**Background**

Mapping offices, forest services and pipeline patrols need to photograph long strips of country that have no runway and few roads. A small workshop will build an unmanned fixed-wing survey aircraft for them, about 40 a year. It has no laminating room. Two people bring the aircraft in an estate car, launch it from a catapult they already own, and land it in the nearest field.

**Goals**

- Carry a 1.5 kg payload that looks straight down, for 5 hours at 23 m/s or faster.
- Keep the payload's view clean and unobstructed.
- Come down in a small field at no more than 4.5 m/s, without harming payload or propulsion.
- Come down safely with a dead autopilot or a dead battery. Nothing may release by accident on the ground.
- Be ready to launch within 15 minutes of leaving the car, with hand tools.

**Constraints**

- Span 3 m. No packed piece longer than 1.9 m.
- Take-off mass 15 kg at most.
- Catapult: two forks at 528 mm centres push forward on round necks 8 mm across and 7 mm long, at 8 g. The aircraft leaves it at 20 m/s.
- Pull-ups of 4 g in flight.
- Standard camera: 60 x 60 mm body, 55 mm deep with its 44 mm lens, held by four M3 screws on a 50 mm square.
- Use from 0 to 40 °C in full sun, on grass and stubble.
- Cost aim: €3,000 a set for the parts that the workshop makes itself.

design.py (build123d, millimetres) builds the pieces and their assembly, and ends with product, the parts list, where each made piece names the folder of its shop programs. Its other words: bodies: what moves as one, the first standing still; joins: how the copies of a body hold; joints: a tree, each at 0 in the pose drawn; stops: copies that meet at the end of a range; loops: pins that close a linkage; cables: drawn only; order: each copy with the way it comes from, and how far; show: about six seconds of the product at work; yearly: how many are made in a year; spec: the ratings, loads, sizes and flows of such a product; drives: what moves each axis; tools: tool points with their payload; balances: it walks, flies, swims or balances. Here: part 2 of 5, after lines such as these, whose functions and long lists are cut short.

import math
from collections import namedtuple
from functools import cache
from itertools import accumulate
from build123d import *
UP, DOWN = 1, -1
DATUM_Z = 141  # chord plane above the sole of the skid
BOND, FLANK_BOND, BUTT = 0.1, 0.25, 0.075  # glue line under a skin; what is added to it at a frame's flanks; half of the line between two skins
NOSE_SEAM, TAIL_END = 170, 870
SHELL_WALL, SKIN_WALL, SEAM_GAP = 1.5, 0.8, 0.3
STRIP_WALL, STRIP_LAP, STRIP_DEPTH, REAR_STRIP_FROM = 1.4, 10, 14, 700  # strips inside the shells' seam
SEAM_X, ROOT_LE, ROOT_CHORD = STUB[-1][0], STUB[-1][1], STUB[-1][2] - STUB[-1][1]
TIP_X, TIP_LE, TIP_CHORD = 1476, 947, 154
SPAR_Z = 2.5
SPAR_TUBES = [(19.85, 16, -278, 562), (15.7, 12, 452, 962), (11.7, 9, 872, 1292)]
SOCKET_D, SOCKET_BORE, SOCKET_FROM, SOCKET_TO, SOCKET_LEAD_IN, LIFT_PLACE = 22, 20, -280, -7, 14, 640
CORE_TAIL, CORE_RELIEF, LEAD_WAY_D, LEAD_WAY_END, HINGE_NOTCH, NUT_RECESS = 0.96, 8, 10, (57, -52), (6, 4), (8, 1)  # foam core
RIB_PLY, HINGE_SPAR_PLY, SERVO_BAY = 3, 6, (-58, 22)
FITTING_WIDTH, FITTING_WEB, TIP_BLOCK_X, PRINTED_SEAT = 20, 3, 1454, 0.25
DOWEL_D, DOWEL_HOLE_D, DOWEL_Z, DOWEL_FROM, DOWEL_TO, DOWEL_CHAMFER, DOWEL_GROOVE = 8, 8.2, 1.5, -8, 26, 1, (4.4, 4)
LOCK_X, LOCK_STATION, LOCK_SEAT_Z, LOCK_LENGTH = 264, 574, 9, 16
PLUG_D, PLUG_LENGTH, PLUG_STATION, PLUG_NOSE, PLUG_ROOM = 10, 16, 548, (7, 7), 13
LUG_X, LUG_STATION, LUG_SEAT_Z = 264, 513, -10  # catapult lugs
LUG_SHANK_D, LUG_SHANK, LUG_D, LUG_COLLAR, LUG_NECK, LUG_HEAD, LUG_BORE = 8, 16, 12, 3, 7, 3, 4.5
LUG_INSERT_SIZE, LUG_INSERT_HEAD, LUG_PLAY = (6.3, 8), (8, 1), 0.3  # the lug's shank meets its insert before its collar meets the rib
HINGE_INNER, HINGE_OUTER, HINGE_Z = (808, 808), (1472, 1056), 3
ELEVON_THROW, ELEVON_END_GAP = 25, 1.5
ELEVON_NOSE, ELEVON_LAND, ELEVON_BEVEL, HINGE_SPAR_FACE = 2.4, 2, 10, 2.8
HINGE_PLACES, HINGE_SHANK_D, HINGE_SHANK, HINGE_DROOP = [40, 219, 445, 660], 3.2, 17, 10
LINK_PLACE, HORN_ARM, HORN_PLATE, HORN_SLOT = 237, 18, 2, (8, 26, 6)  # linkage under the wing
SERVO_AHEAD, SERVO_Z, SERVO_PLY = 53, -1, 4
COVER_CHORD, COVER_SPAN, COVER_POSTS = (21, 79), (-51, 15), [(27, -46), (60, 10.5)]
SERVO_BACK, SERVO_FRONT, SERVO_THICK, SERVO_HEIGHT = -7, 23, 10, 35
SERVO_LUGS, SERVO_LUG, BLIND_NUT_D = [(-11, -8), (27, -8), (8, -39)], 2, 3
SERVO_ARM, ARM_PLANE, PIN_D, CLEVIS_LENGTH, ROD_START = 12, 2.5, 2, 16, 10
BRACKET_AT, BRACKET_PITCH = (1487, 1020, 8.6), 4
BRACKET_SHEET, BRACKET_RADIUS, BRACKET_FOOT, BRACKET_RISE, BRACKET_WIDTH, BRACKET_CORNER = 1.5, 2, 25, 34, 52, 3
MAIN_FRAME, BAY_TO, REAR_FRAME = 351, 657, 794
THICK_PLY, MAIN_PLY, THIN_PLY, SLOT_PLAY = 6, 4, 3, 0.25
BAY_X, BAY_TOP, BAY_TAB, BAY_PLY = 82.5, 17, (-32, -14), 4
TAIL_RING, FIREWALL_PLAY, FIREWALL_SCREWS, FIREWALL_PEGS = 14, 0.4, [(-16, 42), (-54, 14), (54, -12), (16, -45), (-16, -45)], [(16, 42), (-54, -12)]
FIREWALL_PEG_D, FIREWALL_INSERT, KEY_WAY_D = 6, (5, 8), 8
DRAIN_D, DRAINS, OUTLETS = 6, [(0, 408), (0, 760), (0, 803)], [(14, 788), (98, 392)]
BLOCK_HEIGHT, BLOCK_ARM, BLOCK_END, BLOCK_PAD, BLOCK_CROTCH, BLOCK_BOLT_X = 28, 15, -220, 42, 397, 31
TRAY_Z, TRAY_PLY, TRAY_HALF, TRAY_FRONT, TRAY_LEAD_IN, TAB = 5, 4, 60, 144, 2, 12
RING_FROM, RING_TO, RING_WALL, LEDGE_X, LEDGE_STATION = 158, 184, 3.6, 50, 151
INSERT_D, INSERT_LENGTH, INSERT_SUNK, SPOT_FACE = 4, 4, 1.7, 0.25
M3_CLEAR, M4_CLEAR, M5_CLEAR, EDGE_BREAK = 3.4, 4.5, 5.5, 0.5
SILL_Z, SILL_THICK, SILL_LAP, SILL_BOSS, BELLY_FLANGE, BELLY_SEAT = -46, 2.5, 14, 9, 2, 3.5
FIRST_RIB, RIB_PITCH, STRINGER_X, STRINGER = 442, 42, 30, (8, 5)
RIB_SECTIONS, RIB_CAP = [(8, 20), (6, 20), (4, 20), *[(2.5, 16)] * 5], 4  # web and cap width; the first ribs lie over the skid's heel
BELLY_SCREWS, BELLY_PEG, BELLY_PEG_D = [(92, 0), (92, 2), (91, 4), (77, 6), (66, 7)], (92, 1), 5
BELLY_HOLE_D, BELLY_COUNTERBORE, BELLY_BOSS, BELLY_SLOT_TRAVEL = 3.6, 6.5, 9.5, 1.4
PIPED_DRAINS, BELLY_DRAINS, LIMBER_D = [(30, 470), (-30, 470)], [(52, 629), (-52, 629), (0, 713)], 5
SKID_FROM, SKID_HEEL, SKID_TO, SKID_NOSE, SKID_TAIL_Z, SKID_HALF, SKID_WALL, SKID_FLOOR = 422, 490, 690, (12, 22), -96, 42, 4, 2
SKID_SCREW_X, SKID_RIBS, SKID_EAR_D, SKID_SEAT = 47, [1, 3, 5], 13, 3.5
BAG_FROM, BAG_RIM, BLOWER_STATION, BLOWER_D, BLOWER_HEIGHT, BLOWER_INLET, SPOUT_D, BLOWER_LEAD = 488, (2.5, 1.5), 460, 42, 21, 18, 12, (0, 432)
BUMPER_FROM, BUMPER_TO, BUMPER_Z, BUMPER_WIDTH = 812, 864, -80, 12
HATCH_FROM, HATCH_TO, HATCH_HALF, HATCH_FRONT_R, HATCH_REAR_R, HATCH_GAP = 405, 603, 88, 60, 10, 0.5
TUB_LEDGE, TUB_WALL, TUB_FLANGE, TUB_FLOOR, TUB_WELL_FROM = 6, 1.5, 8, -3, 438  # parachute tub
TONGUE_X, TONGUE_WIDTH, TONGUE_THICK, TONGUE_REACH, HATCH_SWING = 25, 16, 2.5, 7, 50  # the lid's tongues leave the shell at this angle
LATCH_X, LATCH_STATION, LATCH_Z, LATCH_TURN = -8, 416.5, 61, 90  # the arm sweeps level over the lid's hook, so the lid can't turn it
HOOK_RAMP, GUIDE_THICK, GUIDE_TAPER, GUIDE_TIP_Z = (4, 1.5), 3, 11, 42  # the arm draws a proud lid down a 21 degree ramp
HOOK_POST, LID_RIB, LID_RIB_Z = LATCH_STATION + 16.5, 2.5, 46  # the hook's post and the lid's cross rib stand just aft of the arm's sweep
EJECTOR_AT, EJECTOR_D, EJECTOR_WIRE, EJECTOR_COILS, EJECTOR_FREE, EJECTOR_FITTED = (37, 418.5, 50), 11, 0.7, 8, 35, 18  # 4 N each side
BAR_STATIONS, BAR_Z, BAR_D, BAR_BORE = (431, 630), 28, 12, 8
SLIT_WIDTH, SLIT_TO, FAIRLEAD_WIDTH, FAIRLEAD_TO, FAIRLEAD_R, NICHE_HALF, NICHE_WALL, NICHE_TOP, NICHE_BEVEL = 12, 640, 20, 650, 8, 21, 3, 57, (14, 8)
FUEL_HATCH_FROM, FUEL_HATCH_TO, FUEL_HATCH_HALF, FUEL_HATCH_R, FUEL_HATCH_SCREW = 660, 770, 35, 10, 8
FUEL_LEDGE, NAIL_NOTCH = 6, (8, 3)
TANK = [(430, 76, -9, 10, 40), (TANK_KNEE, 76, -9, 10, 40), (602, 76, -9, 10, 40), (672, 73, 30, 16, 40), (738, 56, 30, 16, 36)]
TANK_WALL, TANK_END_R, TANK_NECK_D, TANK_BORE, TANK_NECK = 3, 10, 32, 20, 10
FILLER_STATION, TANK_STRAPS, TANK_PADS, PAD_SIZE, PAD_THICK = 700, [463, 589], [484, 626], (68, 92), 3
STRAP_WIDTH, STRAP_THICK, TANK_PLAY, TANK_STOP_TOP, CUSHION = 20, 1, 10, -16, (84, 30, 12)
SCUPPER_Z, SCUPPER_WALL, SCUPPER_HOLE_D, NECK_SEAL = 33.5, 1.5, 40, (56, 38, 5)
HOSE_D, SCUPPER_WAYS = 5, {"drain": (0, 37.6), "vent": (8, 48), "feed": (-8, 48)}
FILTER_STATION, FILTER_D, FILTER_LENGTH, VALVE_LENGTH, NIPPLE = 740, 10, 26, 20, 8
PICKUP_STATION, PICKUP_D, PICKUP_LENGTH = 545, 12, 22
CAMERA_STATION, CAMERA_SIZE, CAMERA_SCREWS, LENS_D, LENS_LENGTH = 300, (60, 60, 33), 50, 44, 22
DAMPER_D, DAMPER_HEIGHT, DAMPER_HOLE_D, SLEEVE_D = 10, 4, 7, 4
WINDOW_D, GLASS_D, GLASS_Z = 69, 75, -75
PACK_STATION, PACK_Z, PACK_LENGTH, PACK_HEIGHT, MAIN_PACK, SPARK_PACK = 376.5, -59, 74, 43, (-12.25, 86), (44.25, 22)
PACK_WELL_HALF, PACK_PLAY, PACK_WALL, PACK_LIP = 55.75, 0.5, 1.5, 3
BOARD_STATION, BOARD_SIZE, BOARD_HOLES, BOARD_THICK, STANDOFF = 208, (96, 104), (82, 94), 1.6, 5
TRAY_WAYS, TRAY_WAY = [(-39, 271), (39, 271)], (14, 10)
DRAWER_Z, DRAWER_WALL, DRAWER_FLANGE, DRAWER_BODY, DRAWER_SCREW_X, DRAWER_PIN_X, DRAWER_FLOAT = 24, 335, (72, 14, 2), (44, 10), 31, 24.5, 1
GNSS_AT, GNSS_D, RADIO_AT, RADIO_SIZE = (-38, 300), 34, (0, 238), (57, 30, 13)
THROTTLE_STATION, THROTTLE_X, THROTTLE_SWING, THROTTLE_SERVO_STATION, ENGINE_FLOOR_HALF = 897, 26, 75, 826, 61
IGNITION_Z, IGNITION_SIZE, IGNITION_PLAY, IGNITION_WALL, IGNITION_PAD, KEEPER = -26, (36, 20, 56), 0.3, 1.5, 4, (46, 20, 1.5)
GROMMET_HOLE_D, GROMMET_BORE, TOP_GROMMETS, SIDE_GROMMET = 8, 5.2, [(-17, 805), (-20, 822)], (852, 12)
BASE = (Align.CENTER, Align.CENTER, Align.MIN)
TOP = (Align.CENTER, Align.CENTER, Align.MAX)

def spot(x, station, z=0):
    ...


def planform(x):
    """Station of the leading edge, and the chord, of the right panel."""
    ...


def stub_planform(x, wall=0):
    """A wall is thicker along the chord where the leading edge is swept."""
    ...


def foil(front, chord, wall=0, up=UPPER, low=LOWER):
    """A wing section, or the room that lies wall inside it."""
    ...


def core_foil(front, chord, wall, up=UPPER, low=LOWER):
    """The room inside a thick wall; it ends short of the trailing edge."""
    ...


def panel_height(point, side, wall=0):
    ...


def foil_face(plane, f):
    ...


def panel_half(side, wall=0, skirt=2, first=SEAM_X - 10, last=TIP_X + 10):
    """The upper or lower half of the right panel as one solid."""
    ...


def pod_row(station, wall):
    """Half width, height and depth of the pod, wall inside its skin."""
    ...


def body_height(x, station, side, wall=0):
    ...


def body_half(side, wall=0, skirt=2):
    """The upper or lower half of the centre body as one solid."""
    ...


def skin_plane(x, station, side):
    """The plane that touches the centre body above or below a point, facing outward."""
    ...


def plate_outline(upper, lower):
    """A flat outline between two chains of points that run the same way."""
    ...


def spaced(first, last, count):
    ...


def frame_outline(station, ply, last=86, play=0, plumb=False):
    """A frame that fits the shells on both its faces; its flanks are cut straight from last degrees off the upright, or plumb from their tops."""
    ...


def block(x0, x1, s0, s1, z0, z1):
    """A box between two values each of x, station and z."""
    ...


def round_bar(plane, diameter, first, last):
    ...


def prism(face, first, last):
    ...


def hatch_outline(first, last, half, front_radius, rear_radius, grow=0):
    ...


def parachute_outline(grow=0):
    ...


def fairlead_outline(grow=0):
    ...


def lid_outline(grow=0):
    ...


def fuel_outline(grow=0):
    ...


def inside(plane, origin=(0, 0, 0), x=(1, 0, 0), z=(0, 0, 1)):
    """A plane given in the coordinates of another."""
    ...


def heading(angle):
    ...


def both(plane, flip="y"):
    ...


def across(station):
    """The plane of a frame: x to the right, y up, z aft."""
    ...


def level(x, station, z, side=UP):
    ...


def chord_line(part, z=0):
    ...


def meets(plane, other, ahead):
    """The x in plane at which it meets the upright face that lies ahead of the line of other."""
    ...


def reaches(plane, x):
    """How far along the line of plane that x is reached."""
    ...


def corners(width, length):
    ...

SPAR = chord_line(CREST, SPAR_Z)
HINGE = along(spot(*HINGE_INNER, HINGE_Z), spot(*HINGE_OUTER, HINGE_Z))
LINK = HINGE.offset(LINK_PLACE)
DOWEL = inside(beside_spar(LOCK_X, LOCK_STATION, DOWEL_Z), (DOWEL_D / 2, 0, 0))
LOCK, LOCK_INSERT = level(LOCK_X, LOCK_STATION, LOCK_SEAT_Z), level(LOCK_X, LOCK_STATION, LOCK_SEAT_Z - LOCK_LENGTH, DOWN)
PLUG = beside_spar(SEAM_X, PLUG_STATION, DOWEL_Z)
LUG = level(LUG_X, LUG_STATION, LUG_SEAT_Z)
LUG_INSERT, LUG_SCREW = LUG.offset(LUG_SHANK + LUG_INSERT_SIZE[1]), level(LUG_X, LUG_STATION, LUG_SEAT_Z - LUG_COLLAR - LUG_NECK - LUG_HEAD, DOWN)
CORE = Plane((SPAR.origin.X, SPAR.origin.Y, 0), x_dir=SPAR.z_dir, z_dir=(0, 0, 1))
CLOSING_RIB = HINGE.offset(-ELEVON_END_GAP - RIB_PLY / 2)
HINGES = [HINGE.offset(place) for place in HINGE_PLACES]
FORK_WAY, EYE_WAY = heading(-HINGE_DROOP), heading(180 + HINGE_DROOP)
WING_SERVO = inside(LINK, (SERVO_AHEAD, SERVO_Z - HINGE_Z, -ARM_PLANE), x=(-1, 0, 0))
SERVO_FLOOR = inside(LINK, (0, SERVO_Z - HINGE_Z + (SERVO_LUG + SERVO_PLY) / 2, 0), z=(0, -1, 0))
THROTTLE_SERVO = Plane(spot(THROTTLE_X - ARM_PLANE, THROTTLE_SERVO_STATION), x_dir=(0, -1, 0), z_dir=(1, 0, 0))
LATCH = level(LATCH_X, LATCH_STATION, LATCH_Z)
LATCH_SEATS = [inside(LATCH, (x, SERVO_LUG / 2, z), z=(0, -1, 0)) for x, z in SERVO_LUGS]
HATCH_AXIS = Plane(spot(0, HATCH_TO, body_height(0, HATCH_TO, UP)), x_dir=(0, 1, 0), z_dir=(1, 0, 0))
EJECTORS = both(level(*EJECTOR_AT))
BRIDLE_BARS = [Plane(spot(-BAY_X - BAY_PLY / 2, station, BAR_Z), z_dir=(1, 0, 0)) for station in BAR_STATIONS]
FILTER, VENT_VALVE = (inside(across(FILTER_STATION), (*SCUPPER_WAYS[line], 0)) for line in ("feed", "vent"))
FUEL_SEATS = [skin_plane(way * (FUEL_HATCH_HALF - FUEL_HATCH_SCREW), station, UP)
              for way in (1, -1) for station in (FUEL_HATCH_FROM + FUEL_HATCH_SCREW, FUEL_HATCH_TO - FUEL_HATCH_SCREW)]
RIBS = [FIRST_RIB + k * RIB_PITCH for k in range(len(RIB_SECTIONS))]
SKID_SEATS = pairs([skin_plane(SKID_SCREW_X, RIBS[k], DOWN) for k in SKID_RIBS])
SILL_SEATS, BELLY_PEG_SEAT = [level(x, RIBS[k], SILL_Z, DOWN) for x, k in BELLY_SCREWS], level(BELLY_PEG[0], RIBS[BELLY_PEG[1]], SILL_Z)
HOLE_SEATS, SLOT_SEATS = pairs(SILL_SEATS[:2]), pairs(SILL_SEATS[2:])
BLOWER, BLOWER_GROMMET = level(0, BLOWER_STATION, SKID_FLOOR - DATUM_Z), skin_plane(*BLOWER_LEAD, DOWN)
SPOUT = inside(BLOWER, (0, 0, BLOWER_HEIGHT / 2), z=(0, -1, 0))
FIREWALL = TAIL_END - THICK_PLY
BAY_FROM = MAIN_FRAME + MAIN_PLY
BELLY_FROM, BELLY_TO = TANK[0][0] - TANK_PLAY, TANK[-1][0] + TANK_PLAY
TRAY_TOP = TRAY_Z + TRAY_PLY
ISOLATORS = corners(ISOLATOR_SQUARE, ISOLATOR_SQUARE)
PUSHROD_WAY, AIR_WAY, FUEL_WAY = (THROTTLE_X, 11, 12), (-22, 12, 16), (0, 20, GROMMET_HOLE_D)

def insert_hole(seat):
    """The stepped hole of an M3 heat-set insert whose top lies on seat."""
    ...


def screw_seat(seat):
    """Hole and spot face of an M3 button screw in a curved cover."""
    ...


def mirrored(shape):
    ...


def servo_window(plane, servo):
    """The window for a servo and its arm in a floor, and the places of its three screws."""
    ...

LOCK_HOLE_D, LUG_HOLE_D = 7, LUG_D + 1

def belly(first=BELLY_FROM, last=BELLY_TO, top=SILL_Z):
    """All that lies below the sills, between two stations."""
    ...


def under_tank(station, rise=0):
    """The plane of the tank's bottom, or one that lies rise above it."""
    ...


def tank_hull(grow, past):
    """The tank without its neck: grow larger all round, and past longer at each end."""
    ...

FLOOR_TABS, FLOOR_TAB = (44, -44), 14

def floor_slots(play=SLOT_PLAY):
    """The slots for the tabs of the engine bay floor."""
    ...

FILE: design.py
def make_rear_frame():
    with BuildPart() as frame:
        with BuildSketch():
            add(frame_outline(REAR_FRAME, THIN_PLY))
            with GridLocations(2 * pod_row(REAR_FRAME, SHELL_WALL)[0], 0, 2, 1):  # notches for the seam strips
                Rectangle(8, 2 * STRIP_LAP + 1, mode=Mode.SUBTRACT)
            with Locations((0, 18)):
                RectangleRounded(128, 32, 10, mode=Mode.SUBTRACT)
            with Locations((0, -32)):
                SlotOverall(92, 36, mode=Mode.SUBTRACT)
            add(floor_slots(2 * SLOT_PLAY), mode=Mode.SUBTRACT)
        extrude(amount=THIN_PLY)
    return frame.part


def ignition_outline(grow):
    with BuildSketch() as outline:
        RectangleRounded(IGNITION_SIZE[0] + 2 * grow, IGNITION_SIZE[1] + 2 * grow, 2 + grow)
    return outline.face()


def make_ignition_well():
    """Sealed into the firewall and open only aft, it keeps the ignition unit and its leads out of the tank bay; z runs forward."""
    depth = IGNITION_SIZE[2] + IGNITION_PAD - 1
    with BuildPart() as well:
        add(prism(ignition_outline(IGNITION_PLAY + IGNITION_WALL), 0, depth + IGNITION_WALL))
        with Locations((0, 0, THICK_PLY)):
            Box(IGNITION_SIZE[0] + 10, IGNITION_SIZE[1] - 4, 2, align=BASE)
        add(prism(ignition_outline(IGNITION_PLAY), 0, depth), mode=Mode.SUBTRACT)
    return well.part


def make_ignition_keeper():
    """Lies under the two lower firewall screws, and holds the ignition unit against the pad in its well."""
    with BuildPart() as keeper:
        with BuildSketch():
            with Locations((0, FIREWALL_SCREWS[-1][1] + 4)):
                RectangleRounded(*KEEPER[:2], 5)
            with Locations(*FIREWALL_SCREWS[-2:]):
                Circle(M4_CLEAR / 2, mode=Mode.SUBTRACT)
        extrude(amount=KEEPER[2])
    return keeper.part


def make_firewall():
    with BuildPart() as firewall:
        with BuildSketch():
            add(frame_outline(FIREWALL, THICK_PLY, play=FIREWALL_PLAY))
            with Locations(*ISOLATORS):
                Circle(M5_CLEAR / 2, mode=Mode.SUBTRACT)
            with Locations(*FIREWALL_SCREWS):
                Circle(M4_CLEAR / 2, mode=Mode.SUBTRACT)
            with Locations(*FIREWALL_PEGS):
                Circle(FIREWALL_PEG_D / 2 + 0.15, mode=Mode.SUBTRACT)
            for x, z, diameter in (PUSHROD_WAY, AIR_WAY, FUEL_WAY):
                with Locations((x, z)):
                    Circle(diameter / 2, mode=Mode.SUBTRACT)
            with Locations((0, IGNITION_Z)):
                add(ignition_outline(IGNITION_PLAY + IGNITION_WALL + BOND), mode=Mode.SUBTRACT)
            add(floor_slots(), mode=Mode.SUBTRACT)
        extrude(amount=THICK_PLY)
    return firewall.part


def make_engine_floor():
    """Carries the throttle servo; bonded to the firewall, it only plugs into the rear frame."""
    front = REAR_FRAME + THIN_PLY
    window, screws = servo_window(Plane.XY, THROTTLE_SERVO)
    with BuildPart() as floor:
        with BuildSketch():
            with Locations((0, -(front + FIREWALL) / 2)):
                Rectangle(2 * ENGINE_FLOOR_HALF, FIREWALL - front)
            with Locations(*[(x, -(REAR_FRAME + TAIL_END) / 2) for x in FLOOR_TABS]):
                Rectangle(FLOOR_TAB, TAIL_END - REAR_FRAME)
            add(window, mode=Mode.SUBTRACT)
            with Locations(*screws):
                Circle(BLIND_NUT_D / 2, mode=Mode.SUBTRACT)
        extrude(amount=SERVO_PLY)
    return floor.part


BOARD_POSTS = [(x, BOARD_STATION + y) for x, y in corners(*BOARD_HOLES)]
CAMERA_POSTS = [(x, CAMERA_STATION + y) for x, y in corners(CAMERA_SCREWS, CAMERA_SCREWS)]
GNSS_POSTS = [(GNSS_AT[0], GNSS_AT[1] + way * 10) for way in (1, -1)]
LEDGE_POSTS = [(way * LEDGE_X, LEDGE_STATION) for way in (1, -1)]
RADIO_POSTS = [(RADIO_AT[0] + way * 20, RADIO_AT[1]) for way in (1, -1)]
WALL_TABS = [way * (DRAWER_SCREW_X + 4) for way in (1, 0, -1)]


def make_tray():
    """Slides out through the nose with camera and avionics; its rear edge is cut back for the centre block's bolts."""
    end, notch_x = MAIN_FRAME - 0.5, BLOCK_BOLT_X + 11
    right = [(TRAY_HALF - 4, TRAY_FRONT), (TRAY_HALF, TRAY_FRONT + 4), (TRAY_HALF, end - 4 * TRAY_LEAD_IN), (TRAY_HALF - TRAY_LEAD_IN, end), (notch_x, end), (notch_x, MAIN_FRAME - 7)]
    with BuildPart() as tray:
        with BuildSketch():
            Polygon(*[(-x, -s) for x, s in right], *[(x, -s) for x, s in right[::-1]], align=None)
            with Locations(*[(x, -s) for x, s in BOARD_POSTS + GNSS_POSTS + RADIO_POSTS + LEDGE_POSTS]):
                Circle(M3_CLEAR / 2, mode=Mode.SUBTRACT)
            with Locations(*[(x, -s) for x, s in CAMERA_POSTS]):
                Circle(DAMPER_HOLE_D / 2, mode=Mode.SUBTRACT)
            with Locations(*[(x, -DRAWER_WALL - TRAY_PLY / 2) for x in WALL_TABS]):
                Rectangle(TAB + SLOT_PLAY, TRAY_PLY + SLOT_PLAY, mode=Mode.SUBTRACT)
            with Locations(*[(x, -s) for x, s in TRAY_WAYS]):
                RectangleRounded(*TRAY_WAY, 2, mode=Mode.SUBTRACT)
        extrude(amount=TRAY_PLY)
    return tray.part


PACK_FRONT = PACK_STATION - PACK_LENGTH / 2


def pack_outline(grow=0):
    """The room for both packs, across the pod."""
    with BuildSketch() as outline:
        with Locations((0, PACK_Z + (PACK_HEIGHT + PACK_PLAY) / 2)):
            RectangleRounded(2 * (PACK_WELL_HALF + grow), PACK_HEIGHT + PACK_PLAY + 2 * grow, 8 + grow)
    return outline.face()


def make_pack_well():
    """Sealed into the main frame and open only forward; its end takes the packs' 57 N in a launch, and a strap through its lip shuts it; z is the station."""
    mouth, end = PACK_FRONT - STRAP_THICK - PACK_LIP, PACK_FRONT + PACK_LENGTH
    with BuildPart() as well:
        add([prism(pack_outline(PACK_WALL), MAIN_FRAME, end + PACK_WALL), prism(pack_outline(PACK_LIP), mouth, MAIN_FRAME)])
        add(prism(pack_outline(), mouth, end), mode=Mode.SUBTRACT)
        with Locations((MAIN_PACK[0] + MAIN_PACK[1] / 2 + PACK_PLAY, PACK_Z, PACK_FRONT)):  # wall between the packs
            Box(PACK_WALL, PACK_HEIGHT + PACK_PLAY, PACK_LENGTH, align=Align.MIN)
        with Locations((0, PACK_Z + PACK_HEIGHT / 2, PACK_FRONT - STRAP_THICK)):
            Box(2 * (PACK_WELL_HALF + PACK_LIP), STRAP_WIDTH + 1, 2.5, align=BASE, mode=Mode.SUBTRACT)
    return well.part


def make_tray_wall():
    """Carries the drawer plug, which has room to float in its window."""
    middle = DRAWER_Z - TRAY_TOP
    with BuildPart() as wall:
        with BuildSketch() as face:
            Rectangle(2 * WALL_TABS[0] + TAB, middle + 9.5, align=(Align.CENTER, Align.MIN))
            fillet(face.vertices().group_by(Axis.Y)[-1], 5)
            with Locations(*[(x, 0) for x in WALL_TABS]):
                Rectangle(TAB, TRAY_PLY, align=(Align.CENTER, Align.MAX))
            with Locations((0, middle)):
                Rectangle(*(size + 2 * DRAWER_FLOAT for size in DRAWER_BODY), mode=Mode.SUBTRACT)
                with GridLocations(2 * DRAWER_SCREW_X, 0, 2, 1):
                    Circle(M3_CLEAR / 2, mode=Mode.SUBTRACT)
        extrude(amount=TRAY_PLY)
    return wall.part


BLOCK_BOLT_DEPTH = 13
BLOCK_BOLTS = [inside(across(BAY_FROM), (way * BLOCK_BOLT_X, SPAR_Z, 0), z=(0, 0, -1)) for way in (1, -1)]


def block_outline():
    """The plan of the centre block; the crotch is rounded for the cutter."""
    front, rear = (SPAR.from_local_coords((way * BLOCK_ARM, 0, BLOCK_END)) for way in (1, -1))
    crotch = rear + SPAR.z_dir * ((-BLOCK_CROTCH - rear.Y) / SPAR.z_dir.Y)
    right = [(crotch.X, crotch.Y), (rear.X, rear.Y), (front.X, front.Y), (BLOCK_PAD, -BAY_FROM)]
    with BuildSketch() as plan:
        Polygon(*right, *[(-x, y) for x, y in right[::-1]], align=None)
        fillet(plan.vertices().sort_by_distance((0, -BLOCK_CROTCH))[:2], 10)
    return plan.face()


def make_centre_block():
    """Carries the wings' bending across the pod"""
    with BuildPart() as centre:
        add(prism(block_outline(), SPAR_Z - BLOCK_HEIGHT / 2, SPAR_Z + BLOCK_HEIGHT / 2))
        add([round_bar(axis, SOCKET_D + 0.1, SOCKET_FROM, BLOCK_END + 1) for axis in both(SPAR)], mode=Mode.SUBTRACT)
        with Locations(*BLOCK_BOLTS):
            Hole(5 / 2, BLOCK_BOLT_DEPTH)
    return centre.part


def root_fitting(plan, seam, back, wall, bosses):
    """A pocketed end rib: a web at the seam, a rim under the skin, and bosses."""
    way = math.copysign(1, back - seam)
    with BuildPart() as pocket:
        loft([foil_face(Plane((x, 0, 0)), core_foil(*plan(x), wall + 1.4)) for x in (seam + way * FITTING_WEB, back + way)])
        add(bosses, mode=Mode.SUBTRACT)
    with BuildPart() as rib:
        loft([foil_face(Plane((x, 0, 0)), foil(*plan(x), wall)) for x in spaced(seam, back, 3)])
        add(pocket.part, mode=Mode.SUBTRACT)
    return rib.part


@cache
def make_stub_rib_right():
    bosses = [round_bar(SPAR, SOCKET_D + 9, -40, 10), round_bar(DOWEL, DOWEL_D + 6, -20, 20), round_bar(PLUG, PLUG_D + 4, -40, 10),
              block(SEAM_X - FITTING_WIDTH - 2, SEAM_X, LUG_STATION - 18, LUG_STATION + 12, -20, 25), round_bar(level(LOCK_X, LOCK_STATION, 0), 10, -15, 20)]
    with BuildPart() as rib:
        add(root_fitting(lambda x: stub_planform(x, SHELL_WALL), SEAM_X, SEAM_X - FITTING_WIDTH, SHELL_WALL + BOND, bosses))
        add(round_bar(SPAR, SOCKET_D + 0.1, -40, SOCKET_TO), mode=Mode.SUBTRACT)
        with Locations(SPAR.offset(SOCKET_TO)):  # leads the spar into its socket
            Cone(SOCKET_BORE / 2 + 0.1, SOCKET_BORE / 2 + 2.5, SOCKET_LEAD_IN, align=BASE, mode=Mode.SUBTRACT)
        add([round_bar(DOWEL, DOWEL_HOLE_D, -20, 20), round_bar(PLUG, PLUG_D + 0.1, -40, 10)], mode=Mode.SUBTRACT)
        with Locations(LOCK.offset(5)):
            CounterBoreHole(M3_CLEAR / 2, LOCK_HOLE_D / 2, 5, LOCK_LENGTH + 5)
        add(round_bar(LOCK_INSERT, INSERT_D, -INSERT_LENGTH, 5), mode=Mode.SUBTRACT)
        add([round_bar(LUG, LUG_HOLE_D, -5, LUG_PLAY), round_bar(LUG, LUG_SHANK_D + 0.1, -1, LUG_SHANK)], mode=Mode.SUBTRACT)
        with Locations(LUG.offset(LUG_SHANK)):  # the drill's point
            Cone((LUG_SHANK_D + 0.1) / 2, 0, 0.3 * LUG_SHANK_D, align=BASE, mode=Mode.SUBTRACT)
        add([round_bar(LUG_INSERT, LUG_INSERT_SIZE[0], -LUG_INSERT_SIZE[1] - 1, 0), round_bar(LUG_INSERT, LUG_INSERT_HEAD[0] + 0.4, 0, 8)], mode=Mode.SUBTRACT)
    return rib.part


def make_stub_rib_left():
    return mirrored(make_stub_rib_right())


def make_launch_lug():
    """The catapult's cradle pushes on its neck; it wears, so it is screwed on from below. The screw clamps it to the insert's end, and no preload passes through the nylon"""
    with BuildPart() as lug:
        Cylinder(LUG_SHANK_D / 2, LUG_SHANK, align=BASE)
        Cylinder(LUG_D / 2, LUG_COLLAR, align=TOP)
        Cylinder(LUG_SHANK_D / 2, LUG_COLLAR + LUG_NECK, align=TOP)
        with Locations((0, 0, -LUG_COLLAR - LUG_NECK)):
            Cylinder(LUG_D / 2, LUG_HEAD, align=TOP)
        ends = lug.edges().filter_by(GeomType.CIRCLE).sort_by(Axis.Z)
        chamfer([ends[0], ends[-1]], EDGE_BREAK)
        Hole(LUG_BORE / 2)
    return lug.part


def make_window_bezel():
    seat = level(0, CAMERA_STATION, GLASS_Z)
    with BuildPart() as bezel:
        add(round_bar(seat, GLASS_D + 8, -28, 3))
        add(body_half(DOWN, SHELL_WALL + BOND), mode=Mode.INTERSECT)
        add([round_bar(seat, WINDOW_D, -29, 1), round_bar(seat, GLASS_D + 2, 0, 4)], mode=Mode.SUBTRACT)
    return bezel.part


# ---------------------------------------------------------------- Belly hatch and airbag

@cache
def make_belly_sill_right():
    """Bonded to the shell's flank and under a bay wall; the belly hatch bears flat on it, and the tank passes between the two."""
    edge = [(half + PAD_THICK, -station) for station, half, *_ in TANK[2:]]
    ends = BELLY_FROM + BOND, BELLY_TO - BOND
    plan = Face(Wire.make_polygon([(edge[0][0], -ends[0]), *edge, (edge[-1][0], -ends[1]), (SEAM_X, -ends[1]), (SEAM_X, -ends[0])]))
    with BuildPart() as room:
        add(belly(top=0))
        add(belly(top=SILL_Z + SILL_THICK), mode=Mode.SUBTRACT)
        add([round_bar(seat, SILL_BOSS, -INSERT_LENGTH - 4, 0) for seat in SILL_SEATS], mode=Mode.SUBTRACT)
        add(body_half(DOWN, SHELL_WALL + BOND + STRIP_WALL, 4), mode=Mode.INTERSECT)
    with BuildPart() as sill:
        add(prism(plan, SILL_Z, SILL_Z + SILL_LAP))
        add(body_half(DOWN, SHELL_WALL + BOND), mode=Mode.INTERSECT)
        add(room.part, mode=Mode.SUBTRACT)
        add([round_bar(BELLY_PEG_SEAT, BELLY_PEG_D + 0.4, -1, 5), *(cut for seat in SILL_SEATS for cut in insert_hole(seat))], mode=Mode.SUBTRACT)
    return sill.part


def make_belly_sill_left():
    return mirrored(make_belly_sill_right())

def belly_framing():
    """Ribs with caps that cradle the tank, two stringers for its pads and straps, the flanges and the bosses."""
    with BuildPart() as caps:
        add([belly(station - cap / 2, station + cap / 2) for station, (_, cap) in zip(RIBS, RIB_SECTIONS)])
        add(tank_hull(PAD_THICK + RIB_CAP, TANK_PLAY), mode=Mode.INTERSECT)
    with BuildPart() as stringers:
        add([block(x - STRINGER[0] / 2, x + STRINGER[0] / 2, RIBS[0], RIBS[-2], -DATUM_Z, SILL_Z) for x in (STRINGER_X, -STRINGER_X)])
        add(tank_hull(PAD_THICK + STRINGER[1], TANK_PLAY), mode=Mode.INTERSECT)
    with BuildPart() as framing:
        add([belly(station - web / 2, station + web / 2) for station, (web, _) in zip(RIBS, RIB_SECTIONS)])
        add([caps.part, stringers.part, block(-SEAM_X, SEAM_X, BELLY_FROM + 0.1, BELLY_TO - 0.1, SILL_Z - BELLY_FLANGE, SILL_Z)])
        add([*(round_bar(seat, BELLY_BOSS, 0, 50) for seat in HOLE_SEATS), *(round_bar(seat, SILL_BOSS, -INSERT_LENGTH - 4.5, 1) for seat in SKID_SEATS)])
        with BuildSketch(*SLOT_SEATS):
            SlotCenterToCenter(BELLY_SLOT_TRAVEL, BELLY_BOSS, rotation=90)
        extrude(amount=50)
        add(tank_hull(PAD_THICK, TANK_PLAY + 1), mode=Mode.SUBTRACT)
        add([round_bar(inside(across(station), (0, LIMBER_D / 3 - body_height(0, station, DOWN, SHELL_WALL), 0)), LIMBER_D, -5, 5) for station in RIBS], mode=Mode.SUBTRACT)
    return framing.part


def make_belly_hatch():
    """Comes down with the tank by ten screws. Skin, ribs and caps are one piece of I-beams, which carry a landing straight up into the bay walls."""
    with BuildPart() as room:
        add(belly(top=0))
        add(body_half(DOWN, SHELL_WALL, 4), mode=Mode.INTERSECT)
        add(belly_framing(), mode=Mode.SUBTRACT)
    with BuildPart() as peg:
        Cylinder(BELLY_PEG_D / 2, SILL_THICK + 2, align=BASE)
        chamfer(peg.edges().sort_by(Axis.Z)[-1], 1)
    with BuildPart() as hatch:
        add(belly(BELLY_FROM + HATCH_GAP, BELLY_TO - HATCH_GAP))
        add(body_half(DOWN), mode=Mode.INTERSECT)
        add(room.part, mode=Mode.SUBTRACT)
        add([seat * peg.part for seat in both(BELLY_PEG_SEAT)])
        with Locations(*[seat.offset(40) for seat in HOLE_SEATS]):
            CounterBoreHole(BELLY_HOLE_D / 2, BELLY_COUNTERBORE / 2, 40 - BELLY_SEAT, 41)
        for width, floor in ((BELLY_COUNTERBORE, BELLY_SEAT), (BELLY_HOLE_D, -1)):
            with BuildSketch(*[seat.offset(floor) for seat in SLOT_SEATS]):
                SlotCenterToCenter(BELLY_SLOT_TRAVEL, width, rotation=90)
            extrude(amount=40 - floor, mode=Mode.SUBTRACT)
        add([cut for seat in SKID_SEATS for cut in insert_hole(seat)], mode=Mode.SUBTRACT)
        with Locations(*[skin_plane(x, station, DOWN) for x, station in PIPED_DRAINS + BELLY_DRAINS]):
            Hole(DRAIN_D / 2, 3)
        with Locations(BLOWER_GROMMET):
            Hole(GROMMET_HOLE_D / 2, 3)
    return hatch.part


def over_sole(rise):
    """All that lies more than rise above the skid's sole and behind its sloping nose."""
    sole = [(SKID_FROM - SKID_NOSE[0], 2 * SKID_NOSE[1] - DATUM_Z), (SKID_FROM + SKID_NOSE[0], -DATUM_Z), (SKID_HEEL, -DATUM_Z), (SKID_TO + 10, SKID_TAIL_Z)]
    with BuildPart() as room:
        with BuildSketch(Plane((0, 0, 0), x_dir=(0, -1, 0), z_dir=(-1, 0, 0))):
            Polygon(*sole, (sole[-1][0], SILL_Z), (sole[0][0], SILL_Z), align=None)
            if rise:
                offset(amount=-rise)
        extrude(amount=2 * SKID_HALF, both=True)
    return room.part


def skid_plan(first, last, front_radius, rear_radius, grow):
    return prism(hatch_outline(first, last, SKID_HALF, front_radius, rear_radius, grow), -DATUM_Z, SILL_Z)


def bag_plan(grow=0):
    return skid_plan(BAG_FROM - SKID_WALL, SKID_TO, 2 * SKID_WALL, SKID_HALF - 2, grow - SKID_WALL)


def make_skid():
    """Houses the blower, clamps the airbag's rim to the belly, and keeps the packed bag off the ground; two pipes lead the lowest drains through it."""
    pipes = [level(x, station, -DATUM_Z) for x, station in PIPED_DRAINS]
    with BuildPart() as room:
        add(skid_plan(SKID_FROM, BAG_FROM - SKID_FLOOR, SKID_HALF - 2, 2 * SKID_WALL, -SKID_FLOOR) & over_sole(SKID_FLOOR))
        add([round_bar(BLOWER, BLOWER_D + 4, 0, 4), *(round_bar(pipe, DRAIN_D + 3, 0, 40) for pipe in pipes)], mode=Mode.SUBTRACT)
        add([round_bar(BLOWER, BLOWER_D + 2 * BOND, 0, 5), *(round_bar(pipe, DRAIN_D, 0, 40) for pipe in pipes)])
    with BuildPart() as skid:
        add(skid_plan(SKID_FROM, SKID_TO, SKID_HALF - 2, SKID_HALF - 2, 0) & over_sole(0))
        add([round_bar(seat, SKID_EAR_D, -1, SKID_SEAT) for seat in SKID_SEATS])
        add([room.part, bag_plan(), bag_plan(BAG_RIM[0]) & body_half(DOWN, -BAG_RIM[1])], mode=Mode.SUBTRACT)
        with BuildSketch(SPOUT):  # notch for the blower's spout
            SlotCenterPoint((0, BLOWER_HEIGHT), (0, 0), SPOUT_D + 1)
        extrude(amount=BAG_FROM - BLOWER_STATION + 1, mode=Mode.SUBTRACT)
        with BuildSketch(BLOWER):  # air inlet
            with GridLocations(5, 0, 4, 1):
                SlotOverall(BLOWER_INLET, 3, rotation=90)
        extrude(amount=-SKID_FLOOR, mode=Mode.SUBTRACT)
        add(body_half(DOWN, -BOND), mode=Mode.SUBTRACT)
        with Locations(*[seat.offset(SKID_SEAT) for seat in SKID_SEATS]):
            CounterSinkHole(M3_CLEAR / 2, 6.72 / 2, 6, 90)
    return skid.part


def make_airbag():
    """Filled, it is centred under the balance point and reaches 170 below the propeller's disc. Its vents hold 1.3 kN, which takes the 89 J of a landing at 13 kg in 105;
    then they shut, and the aircraft lies on it. It is drawn packed"""
    with BuildPart() as bag:
        add([bag_plan(-0.5) & over_sole(1), bag_plan(BAG_RIM[0] - 0.5) & body_half(DOWN, -BAG_RIM[1])])
        add([body_half(DOWN, -BOND), round_bar(SPOUT, SPOUT_D, 0, BAG_FROM - BLOWER_STATION + 6)], mode=Mode.SUBTRACT)
    return bag.part


def make_airbag_blower():
    with BuildPart() as blower:
        add(round_bar(BLOWER, BLOWER_D, 0, BLOWER_HEIGHT))
        chamfer(blower.edges().filter_by(GeomType.CIRCLE), 1)
        add(round_bar(SPOUT, SPOUT_D, 0, BAG_FROM - BLOWER_STATION + 6))
        add([round_bar(BLOWER, BLOWER_INLET, 0, BLOWER_HEIGHT / 2), round_bar(SPOUT, SPOUT_D - 2, 0, BAG_FROM)], mode=Mode.SUBTRACT)
    return blower.part


def make_tail_bumper():
    """With the skid's heel it keeps the engine, and the propeller when it is set level, off the ground."""
    with BuildPart() as bumper:
        with BuildSketch(Plane((0, 0, 0), x_dir=(0, -1, 0), z_dir=(-1, 0, 0))) as side:
            Polygon((BUMPER_FROM, SILL_Z), (BUMPER_FROM, -body_height(0, BUMPER_FROM, DOWN) - 2), (BUMPER_TO - 20, BUMPER_Z), (BUMPER_TO, BUMPER_Z), (BUMPER_TO, SILL_Z), align=None)
            fillet(side.vertices().group_by(Axis.Y)[0], 10)
        extrude(amount=BUMPER_WIDTH / 2, both=True)
        add(body_half(DOWN, -BOND), mode=Mode.SUBTRACT)
    return bumper.part


# ---------------------------------------------------------------- Hatches

def niche_block(half, first, last, bottom, top):
    """Its lower rear edge is bevelled over the tank's shoulder."""
    with BuildPart() as niche:
        with BuildSketch(Plane((0, 0, 0), x_dir=(0, -1, 0), z_dir=(-1, 0, 0))):
            Polygon((first, bottom), (last - NICHE_BEVEL[0], bottom), (last, bottom + NICHE_BEVEL[1]), (last, top), (first, top), align=None)
        extrude(amount=half, both=True)
    return niche.part


def fairlead():
    """A collar that stands flush in the shell, on a niche in which fingers reach the rear bar."""
    with BuildPart() as niche:
        add(niche_block(NICHE_HALF + NICHE_WALL, HATCH_TO - TUB_LEDGE + 0.5, FAIRLEAD_TO + 2, BAY_TOP, 100))
        add(body_half(UP, SHELL_WALL + BOND), mode=Mode.INTERSECT)
    with BuildPart() as collar:
        add(prism(fairlead_outline(-BOND), NICHE_TOP, 100))
        add(prism(parachute_outline(BOND), 0, 100), mode=Mode.SUBTRACT)
        add(body_half(UP), mode=Mode.INTERSECT)
    return [niche.part, collar.part]


def bridle_way():
    """The niche and the fairlead's slot; an aft pull lays the webbing over a round lip."""
    lip = Vector(SLIT_TO + FAIRLEAD_R, body_height(0, SLIT_TO + FAIRLEAD_R, UP) - FAIRLEAD_R + 0.3)
    with BuildPart() as way:
        with BuildSketch(Plane((0, 0, 0), x_dir=(0, -1, 0), z_dir=(-1, 0, 0))):
            with BuildLine():
                Polyline((lip.X, lip.Y + FAIRLEAD_R), (lip.X, 80), (HATCH_TO - 2 * TUB_LEDGE, 80), (HATCH_TO - 2 * TUB_LEDGE, BAR_Z), (SLIT_TO, BAR_Z), (SLIT_TO, lip.Y))
                CenterArc(lip, FAIRLEAD_R, 90, 90)
            make_face()
        extrude(amount=SLIT_WIDTH / 2, both=True)
        add(niche_block(NICHE_HALF, HATCH_TO - 2 * TUB_LEDGE, FAIRLEAD_TO + 2 - NICHE_WALL, BAY_TOP + TUB_WALL, NICHE_TOP - 4))
    return way.part


def tub_well(grow=0):
    """The plan of the tub where it hangs between the bay walls."""
    return hatch_outline(TUB_WELL_FROM, HATCH_TO - TUB_LEDGE, BAY_X - BAY_PLY / 2 - PRINTED_SEAT - TUB_WALL, 12, 4, grow)


def make_parachute_tub():
    """Both bridle bars pass through it; its closed well keeps the canopy off the tank, and has room for it packed by hand."""
    front, rear, floor = HATCH_FROM + TUB_LEDGE, HATCH_TO - TUB_LEDGE, BAY_TOP + TUB_WALL
    *screws, foot = LATCH_SEATS
    with BuildPart() as under_flange:
        add(prism(parachute_outline(TUB_FLANGE + 1), BAY_TOP - 1, 100))
        add(body_half(UP, SHELL_WALL + BOND + 2), mode=Mode.INTERSECT)
        add(prism(parachute_outline(TUB_WALL - TUB_LEDGE), 0, 100), mode=Mode.SUBTRACT)
    with BuildPart() as tub:
        add(prism(parachute_outline(TUB_FLANGE), BAY_TOP, 100))
        add(body_half(UP, SHELL_WALL + BOND), mode=Mode.INTERSECT)
        add(under_flange.part, mode=Mode.SUBTRACT)
        add(prism(tub_well(TUB_WALL), TUB_FLOOR - TUB_WALL, BAY_TOP))
        add([prism(parachute_outline(-TUB_LEDGE), floor, 100), prism(tub_well(), TUB_FLOOR, floor)], mode=Mode.SUBTRACT)
        # The latch servo hangs on two bosses, and its third lug drops into a slot
        add([round_bar(seat, 6.4, -8, 0) for seat in screws])
        with Locations(*screws):
            Hole(1.8 / 2, 6.5)
        add(block(foot.origin.X - 5, foot.origin.X + 5, front - 1, LATCH_STATION + 4, floor - 1, foot.origin.Z + 2))
        add(block(foot.origin.X - 6, foot.origin.X + 6, LATCH_STATION - SERVO_LUG / 2 - 0.2, LATCH_STATION + SERVO_LUG / 2 + 0.2, floor, foot.origin.Z + 3), mode=Mode.SUBTRACT)
        add(round_bar(inside(LATCH, (SERVO_FRONT + 1, 0, -30), z=(0, 1, 0)), 11, 0, 9), mode=Mode.SUBTRACT)
        for seat in EJECTORS:
            add([round_bar(seat, EJECTOR_D + 1, floor - 1 - seat.origin.Z, 0), round_bar(seat, EJECTOR_D - 2 * EJECTOR_WIRE - 0.2, 0, 4)])
        add(fairlead())
        # Ways for the lid's tongues, the bridle and its bars
        add([block(way * (TONGUE_X - TONGUE_WIDTH / 2 - 1), way * (TONGUE_X + TONGUE_WIDTH / 2 + 1), rear - 1, HATCH_TO + TUB_FLANGE + 1, HATCH_AXIS.origin.Z - 13, 100) for way in (1, -1)], mode=Mode.SUBTRACT)
        add([bridle_way(), *(round_bar(bar, BAR_D + PRINTED_SEAT, 0, 2 * BAY_X + BAY_PLY) for bar in BRIDLE_BARS)], mode=Mode.SUBTRACT)
    return tub.part


HOOK_TOP = LATCH_Z + ARM_PLANE - 1.1
LANYARD_EYE = Plane(spot(LATCH_X, LATCH_STATION + 21, HOOK_TOP + 3), z_dir=(1, 0, 0))


def lid_guide():
    """A tapered fin that centres the lid in the tub's right front corner; x runs toward the corner."""
    reach = HATCH_FRONT_R - TUB_LEDGE - HATCH_GAP
    with BuildPart() as fin:
        with BuildSketch(Plane(spot(HATCH_HALF - HATCH_FRONT_R, HATCH_FROM + HATCH_FRONT_R), x_dir=heading(45), z_dir=heading(-45))):
            Polygon((reach - GUIDE_TAPER - 3, GUIDE_TIP_Z), (reach - GUIDE_TAPER, GUIDE_TIP_Z), (reach, LATCH_Z - 1), (reach, 80), (reach - GUIDE_TAPER - 3, 80), align=None)
        extrude(amount=GUIDE_THICK / 2, both=True)
    return fin.part


def lid_rib():
    """Runs from guide to guide through the hook's post, and holds the lid's front corners down against the springs and the pilot chute"""
    half = HATCH_HALF + HATCH_FROM - HOOK_POST - LID_RIB / 2
    return block(-half, half, HOOK_POST, HOOK_POST + LID_RIB, LID_RIB_Z, 80)


def make_parachute_hatch():
    """Once unlatched it springs up and flips off over its rear edge; the pilot chute jumps out after it and draws the canopy."""
    tongue_top = body_height(TONGUE_X + TONGUE_WIDTH / 2, HATCH_TO + TONGUE_REACH, UP, SHELL_WALL) - 0.4
    ramp, drop = HOOK_RAMP
    def hook_plan(z, cut):
        return block(LATCH_X - 5, LATCH_X + 5 + ramp - cut, LATCH_STATION + 6 + cut, LATCH_STATION + 26, z - 1, z).faces().sort_by(Axis.Z)[-1]
    with BuildPart() as fittings:  # hook, guides, rib, tongues and the springs' seats
        loft([hook_plan(HOOK_TOP - 4, 0), hook_plan(HOOK_TOP - drop, 0), hook_plan(HOOK_TOP, ramp)], ruled=True)
        add([lid_guide(), lid_guide().mirror(Plane.YZ), lid_rib()])
        add(block(LATCH_X - 5, LATCH_X + 5, HOOK_POST, LATCH_STATION + 26, HOOK_TOP - 4, 80))
        add(round_bar(LANYARD_EYE, 3.5, -6, 10), mode=Mode.SUBTRACT)
        for way in (1, -1):
            inner, outer, root = way * (TONGUE_X - TONGUE_WIDTH / 2), way * (TONGUE_X + TONGUE_WIDTH / 2), HATCH_TO - TUB_LEDGE
            add([block(inner, outer, root - 4, HATCH_TO + TONGUE_REACH, tongue_top - TONGUE_THICK, tongue_top), block(inner, outer, root - 4, root + 1, tongue_top, 80)])
        for seat in EJECTORS:
            add([round_bar(seat, EJECTOR_D + 1, EJECTOR_FITTED, 30), round_bar(seat, EJECTOR_D - 4, EJECTOR_FITTED - 3, 30)])
        add(body_half(UP, SHELL_WALL / 2), mode=Mode.INTERSECT)
    with BuildPart() as hatch:
        add(prism(lid_outline(-HATCH_GAP), 30, 100))
        add(body_half(UP), mode=Mode.INTERSECT)
        add(body_half(UP, SHELL_WALL + 0.05), mode=Mode.SUBTRACT)
        add(fittings.part)
    return hatch.part


def make_ejector_spring():
    with BuildPart() as spring:
        Cylinder(EJECTOR_D / 2, EJECTOR_FITTED, align=BASE)
        Hole(EJECTOR_D / 2 - EJECTOR_WIRE)
    return spring.part


def nail_notch(grow=0):
    radius, depth = NAIL_NOTCH
    return level(0, FUEL_HATCH_TO - HATCH_GAP - depth + radius, 0) * Face(Wire.make_circle(radius + grow))


def make_fuel_hatch_rim():
    """A scupper round the tank's neck: every joint of the fuel lines lies in it, and it drains overboard by a hose"""
    floor, bosses = SCUPPER_Z + SCUPPER_WALL, [round_bar(seat, 11, -9.5, 0) for seat in FUEL_SEATS]
    with BuildPart() as clips:  # hold the fuel filter and the vent valve
        with BuildSketch(FILTER, VENT_VALVE):
            Circle(FILTER_D / 2 + 1.6)
            Rectangle(6, FILTER.origin.Z - floor + 1, align=(Align.CENTER, Align.MAX))
            Circle(FILTER_D / 2 + 0.02, mode=Mode.SUBTRACT)
            Rectangle(FILTER_D - 1.2, 10, align=(Align.CENTER, Align.MIN), mode=Mode.SUBTRACT)
        extrude(amount=4, both=True)
    with BuildPart() as room:
        add(prism(fuel_outline(8), SCUPPER_Z - 1, 100))
        add(body_half(UP, SHELL_WALL + BOND + 2), mode=Mode.INTERSECT)
        add(prism(fuel_outline(SCUPPER_WALL - FUEL_LEDGE), 0, 100), mode=Mode.SUBTRACT)
        add(prism(fuel_outline(-FUEL_LEDGE), floor, 100))
        add([*bosses, clips.part], mode=Mode.SUBTRACT)
    with BuildPart() as rim:
        add(prism(fuel_outline(7), SCUPPER_Z, 100))
        add(body_half(UP, SHELL_WALL + BOND), mode=Mode.INTERSECT)
        add([room.part, round_bar(FILLER, SCUPPER_HOLE_D, -TANK_NECK, 0)], mode=Mode.SUBTRACT)
        add([round_bar(inside(across(FUEL_HATCH_TO - FUEL_LEDGE), (x, z, 0)), HOSE_D + 0.1, -0.5, 3) for x, z in SCUPPER_WAYS.values()], mode=Mode.SUBTRACT)
        add(prism(nail_notch(1.5), body_height(0, FUEL_HATCH_TO, UP, SHELL_WALL) - 1, 100) & prism(fuel_outline(), 0, 100), mode=Mode.SUBTRACT)
        add([cut for seat in FUEL_SEATS for cut in insert_hole(seat.offset(-INSERT_SUNK))], mode=Mode.SUBTRACT)
    return rim.part


def make_neck_seal():
    """Closed-cell NBR sponge, squeezed by 30% between tank and scupper"""
    with BuildPart() as seal:
        Cylinder(NECK_SEAL[0] / 2, NECK_SEAL[2], align=BASE)
        Hole(NECK_SEAL[1] / 2)
    return seal.part


def make_fuel_hatch():
    with BuildPart() as hatch:
        add(prism(fuel_outline(-HATCH_GAP), 30, 100))
        add(body_half(UP), mode=Mode.INTERSECT)
        add(body_half(UP, SHELL_WALL + 0.05), mode=Mode.SUBTRACT)
        add([cut for seat in FUEL_SEATS for cut in screw_seat(seat)], mode=Mode.SUBTRACT)
        add(prism(nail_notch(), 30, 100), mode=Mode.SUBTRACT)
    return hatch.part


# ---------------------------------------------------------------- Fuel tank

FILLER = level(0, FILLER_STATION, TANK[-1][2] + TANK_NECK)
PICKUP = inside(under_tank(PICKUP_STATION, TANK_WALL + PICKUP_D / 2 + 0.5), z=(0, -1, 0))


def tank_drum(wall):
    with BuildPart() as drum:
        add(tank_hull(-wall, -wall))
        ends = drum.faces().sort_by(Axis.Y)
        fillet(ends[0].edges() + ends[-1].edges(), TANK_END_R - wall)
    return drum.part


def tank_body(wall=0):
    with BuildPart() as neck:
        Cylinder(TANK_NECK_D / 2 - wall, TANK_NECK + 12, align=TOP)
        fillet(neck.edges().sort_by(Axis.Z)[-1], 5 - wall)
    with BuildPart() as body:
        add([tank_drum(wall), FILLER.offset(-wall) * neck.part])
        fillet(body.edges().sort_by_distance(FILLER.offset(-2 * TANK_NECK).origin)[0], 2 + wall)
    return body.part


def make_fuel_tank():
    with BuildPart() as tank:
        add(tank_body())
        add(tank_body(TANK_WALL), mode=Mode.SUBTRACT)
        with Locations(FILLER):
            Hole(TANK_BORE / 2, TANK_WALL + 1)
    return tank.part


def make_tank_foam():
    """Stills the fuel; it is cut in strips that pass the neck, and leaves room for the pickup, its hose and the stopper."""
    with BuildPart() as foam:
        add(tank_drum(TANK_WALL))
        add([round_bar(PICKUP, 2 * PICKUP_D, -4, PICKUP_LENGTH + 4), round_bar(PICKUP, PICKUP_D + 2, 0, FILLER_STATION - PICKUP_STATION), round_bar(FILLER, TANK_NECK_D + 4, -DATUM_Z, 0)], mode=Mode.SUBTRACT)
    return foam.part


# ---------------------------------------------------------------- Wing panel

def elevon_bay(side):
    """The corner of a skin that gives way to the elevon, in plan."""
    edge = 0 if side == UP else HINGE_SPAR_FACE
    points = [HINGE.from_local_coords((x, -HINGE_Z, z)) for x, z in ((edge, -ELEVON_END_GAP), (-70, -ELEVON_END_GAP), (-70, 740), (edge, 740))]
    return Face(Wire.make_polygon(points))


def cover_outline(grow=0):
    """The servo cover in plan."""
    with BuildSketch(inside(LINK, (sum(COVER_CHORD) / 2, -HINGE_Z, sum(COVER_SPAN) / 2), z=(0, 1, 0))) as outline:
        RectangleRounded(COVER_CHORD[1] - COVER_CHORD[0] + 2 * grow, COVER_SPAN[1] - COVER_SPAN[0] + 2 * grow, 5 + grow)
    return outline.sketch.face()


def bracket_notch():
    """The notch of the upper skin round the winglet bracket, in plan."""
    with BuildSketch() as notch:
        with Locations((BRACKET_AT[0], -BRACKET_AT[1])):
            RectangleRounded(2 * BRACKET_FOOT + 1.2, BRACKET_WIDTH + 1.2, BRACKET_CORNER + 0.6)
    return notch.face()


@cache
def panel_skin(side):
    with BuildPart() as skin:
        add(panel_half(side))
        add(block(SEAM_X + SEAM_GAP / 2, TIP_X - SEAM_GAP / 2, 0, 1200, side * BUTT, side * 30), mode=Mode.INTERSECT)
        add(panel_half(side, SKIN_WALL, 4), mode=Mode.SUBTRACT)
        add(prism(elevon_bay(side), -30, 30), mode=Mode.SUBTRACT)
        add(prism(bracket_notch() if side == UP else cover_outline(0.4), -30, 30), mode=Mode.SUBTRACT)
    return skin.part


def make_upper_skin_right():
    return panel_skin(UP)


def make_upper_skin_left():
    return mirrored(panel_skin(UP))


def make_lower_skin_right():
    return panel_skin(DOWN)


def make_lower_skin_left():
    return mirrored(panel_skin(DOWN))


def panel_plate(plane, first, last, ply, count=9):
    """An upright plate between the skins, from first to last along the x of plane."""
    def chain(side):
        room = lambda x: min(panel_height(plane.from_local_coords((x, 0, face)), side, SKIN_WALL + BOND) for face in (-ply / 2, ply / 2))
        return [(x, side * room(x) - plane.origin.Z) for x in spaced(first, last, count)]
    return plate_outline(chain(DOWN), chain(UP))


def spanwise(line, ahead, ply):
    """The middle plane of a web whose rear face lies ahead of a line: x along the span, y up."""
    return inside(line, (ahead + ply / 2, 0, 0), x=(0, 0, 1), z=(-1, 0, 0))


HINGE_SPAR_PLANE = spanwise(HINGE, HINGE_SPAR_FACE, HINGE_SPAR_PLY)
HINGE_SPAR_FRONT, HINGE_SPAR_FROM = HINGE_SPAR_FACE + HINGE_SPAR_PLY, -ELEVON_END_GAP - RIB_PLY


def hinge_spar_outline():
    """Straight edges from the closing rib to the tip block."""
    def chain(side):
        room = lambda x: min(panel_height(HINGE_SPAR_PLANE.from_local_coords((x, 0, way * HINGE_SPAR_PLY / 2)), side, SKIN_WALL + BOND) for way in (1, -1))
        return [(x, side * room(x) - HINGE_Z) for x in spaced(HINGE_SPAR_FROM, reaches(HINGE, TIP_BLOCK_X - 4), 5)]
    return Face(Wire.make_polygon(chain(DOWN) + chain(UP)[::-1]))


def hinge_spar_holes(hand):
    """Where the hinges' shanks enter the spar, in its own coordinates; hand is 1 on the right and -1 on the left."""
    way = Vector(0, FORK_WAY.Y, -hand * FORK_WAY.X)
    return [Plane(Vector(place, 0, hand * (HINGE_SPAR_FACE + HINGE_SPAR_PLY / 2)), z_dir=way) for place in HINGE_PLACES]


def hinge_spar(hand):
    with BuildPart() as spar:
        extrude(hinge_spar_outline(), HINGE_SPAR_PLY / 2, both=True)
        add([round_bar(hole, HINGE_SHANK_D + 0.1, 0, HINGE_SHANK) for hole in hinge_spar_holes(hand)], mode=Mode.SUBTRACT)
    return spar.part


def make_hinge_spar_right():
    return hinge_spar(1)


def make_hinge_spar_left():
    return hinge_spar(-1)


def on_core(plane, x, y=0, z=0):
    """A point of another plane, in the core's plan."""
    return Vector(*tuple(CORE.to_local_coords(plane.from_local_coords((x, y, z))))[:2])


# The core lies along its spar: x outward, y forward, z up from the chord plane
CORE_ENDS = SEAM_X + FITTING_WIDTH + BOND, TIP_BLOCK_X - BOND
CORE_STEP = on_core(HINGE, HINGE_SPAR_FRONT + BOND, z=HINGE_SPAR_FROM - BOND)
SERVO_CEILING = SERVO_FLOOR.origin.Z + SERVO_PLY / 2 + BOND
SERVO_NUTS = [*servo_window(SERVO_FLOOR, WING_SERVO)[1], *COVER_POSTS]
# Grooves in its underside as start, end, width and the height of their round top's axis: one for each tube, and one for the servo's lead and plug
CORE_GROOVES = [*((Vector(max(first, 0), 0), Vector(last, 0), math.ceil(outside), SPAR_Z) for outside, _, first, last in SPAR_TUBES),
                (on_core(PLUG, 0), on_core(SERVO_FLOOR, *LEAD_WAY_END), LEAD_WAY_D, DOWEL_Z)]


def core_section(x):
    return CORE.to_local_coords(foil_face(Plane((x, 0, 0)), foil(*planform(x), SKIN_WALL + BOND)))


def core_plan():
    """Its corners, from the root's nose round by the trailing edge and the hinge spar to the tip's nose."""
    tail, (root, tip) = chord_line(CORE_TAIL), CORE_ENDS
    nose = lambda x: on_core(Plane.XY, x, 5 - planform(x)[0])
    step = HINGE.offset(HINGE_SPAR_FROM - BOND)
    spar_face = inside(HINGE, (HINGE_SPAR_FRONT + BOND, 0, 0))
    return [nose(root), on_core(tail, 0, z=reaches(tail, root)), on_core(step, meets(step, tail, 0)), CORE_STEP, on_core(spar_face, 0, z=reaches(spar_face, tip)), nose(tip)]


def servo_pocket():
    """Its corners in the core's plan; it runs out into the spar's groove and behind the core."""
    first, last = SERVO_BAY[0] - BOND, SERVO_BAY[1] + BOND
    return [on_core(SERVO_FLOOR, x, y) for x, y in ((0, first), (0, last), (meets(LINK.offset(last), SPAR, 0), last), (meets(LINK.offset(first), SPAR, 0), first))]


def groove(first, last, width, z):
    """A round-topped groove with round ends, open below."""
    with BuildPart() as cutter:
        with BuildSketch(Plane((*tuple((first + last) / 2)[:2], z), x_dir=last - first, z_dir=(0, 0, 1))):
            SlotCenterToCenter((last - first).length, width)
        extrude(amount=-20)
        with BuildSketch(Plane((first.X, first.Y, z), x_dir=last - first, z_dir=(0, 0, 1))):
            SlotCenterPoint(((last - first).length / 2, 0), (0, 0), width)
            split(bisect_by=Plane.XZ)
        revolve(axis=Axis((first.X, first.Y, z), last - first))
    return cutter.part


@cache
def make_wing_core_right():
    """Rigid polystyrene foam of 32 kg/m3, bonded to both skins all over, up to both edges; the skins wrinkle on it at 30 MPa, and bear 11 at 4 g in the sun.
    The panel is bonded in the bed that its skins were formed to, which sets its twist"""
    with BuildPart() as core:
        loft([core_section(x) for x in (CORE_ENDS[0] - 2, CORE_ENDS[1] + 2)])
        add(prism(Face(Wire.make_polygon(core_plan())), -20, 20), mode=Mode.INTERSECT)
        add([groove(*way) for way in CORE_GROOVES], mode=Mode.SUBTRACT)
        add(prism(Face(Wire.make_polygon(servo_pocket())), -20, SERVO_CEILING), mode=Mode.SUBTRACT)
        add([round_bar(Plane(on_core(SERVO_FLOOR, *nut)), NUT_RECESS[0], 0, SERVO_CEILING + NUT_RECESS[1]) for nut in SERVO_NUTS], mode=Mode.SUBTRACT)
        add(round_bar(Plane(CORE_STEP), CORE_RELIEF, -20, 20), mode=Mode.SUBTRACT)
        for hinge in HINGES:
            with BuildSketch(Plane.XY.offset(HINGE_NOTCH[1])):
                SlotCenterPoint(on_core(hinge, HINGE_SHANK / 2), on_core(hinge, HINGE_SHANK), HINGE_NOTCH[0])
            extrude(amount=-20, mode=Mode.SUBTRACT)
    return core.part


def make_wing_core_left():
    return mirrored(make_wing_core_right())


def make_closing_rib():
    """Closes the wing beside the elevon"""
    with BuildPart() as rib:
        extrude(panel_plate(CLOSING_RIB, -40, HINGE_SPAR_FACE, RIB_PLY, 3), RIB_PLY / 2, both=True)
    return rib.part

def make_servo_floor():
    """Bonded into its pocket in the core, from the hinge spar to the main spar"""
    (first, last), spar = SERVO_BAY, -CORE_GROOVES[1][2] / 2
    with BuildPart() as floor:
        with BuildSketch():
            Polygon((HINGE_SPAR_FRONT, first), (meets(LINK.offset(first), SPAR, spar), first), (meets(LINK.offset(last), SPAR, spar), last), (HINGE_SPAR_FRONT, last), align=None)
            add(servo_window(SERVO_FLOOR, WING_SERVO)[0], mode=Mode.SUBTRACT)
            with Locations(*SERVO_NUTS):
                Circle(BLIND_NUT_D / 2, mode=Mode.SUBTRACT)
            with Locations((0, HINGE_PLACES[1] - LINK_PLACE)):  # notch for a hinge's shank
                SlotCenterToCenter(2 * HINGE_SHANK, HINGE_NOTCH[0], mode=Mode.SUBTRACT)
        extrude(amount=SERVO_PLY / 2, both=True)
    return floor.part


COVER_SEATS = [inside(SERVO_FLOOR, (x, y, SERVO_PLY / 2 + 2)) for x, y in COVER_POSTS]
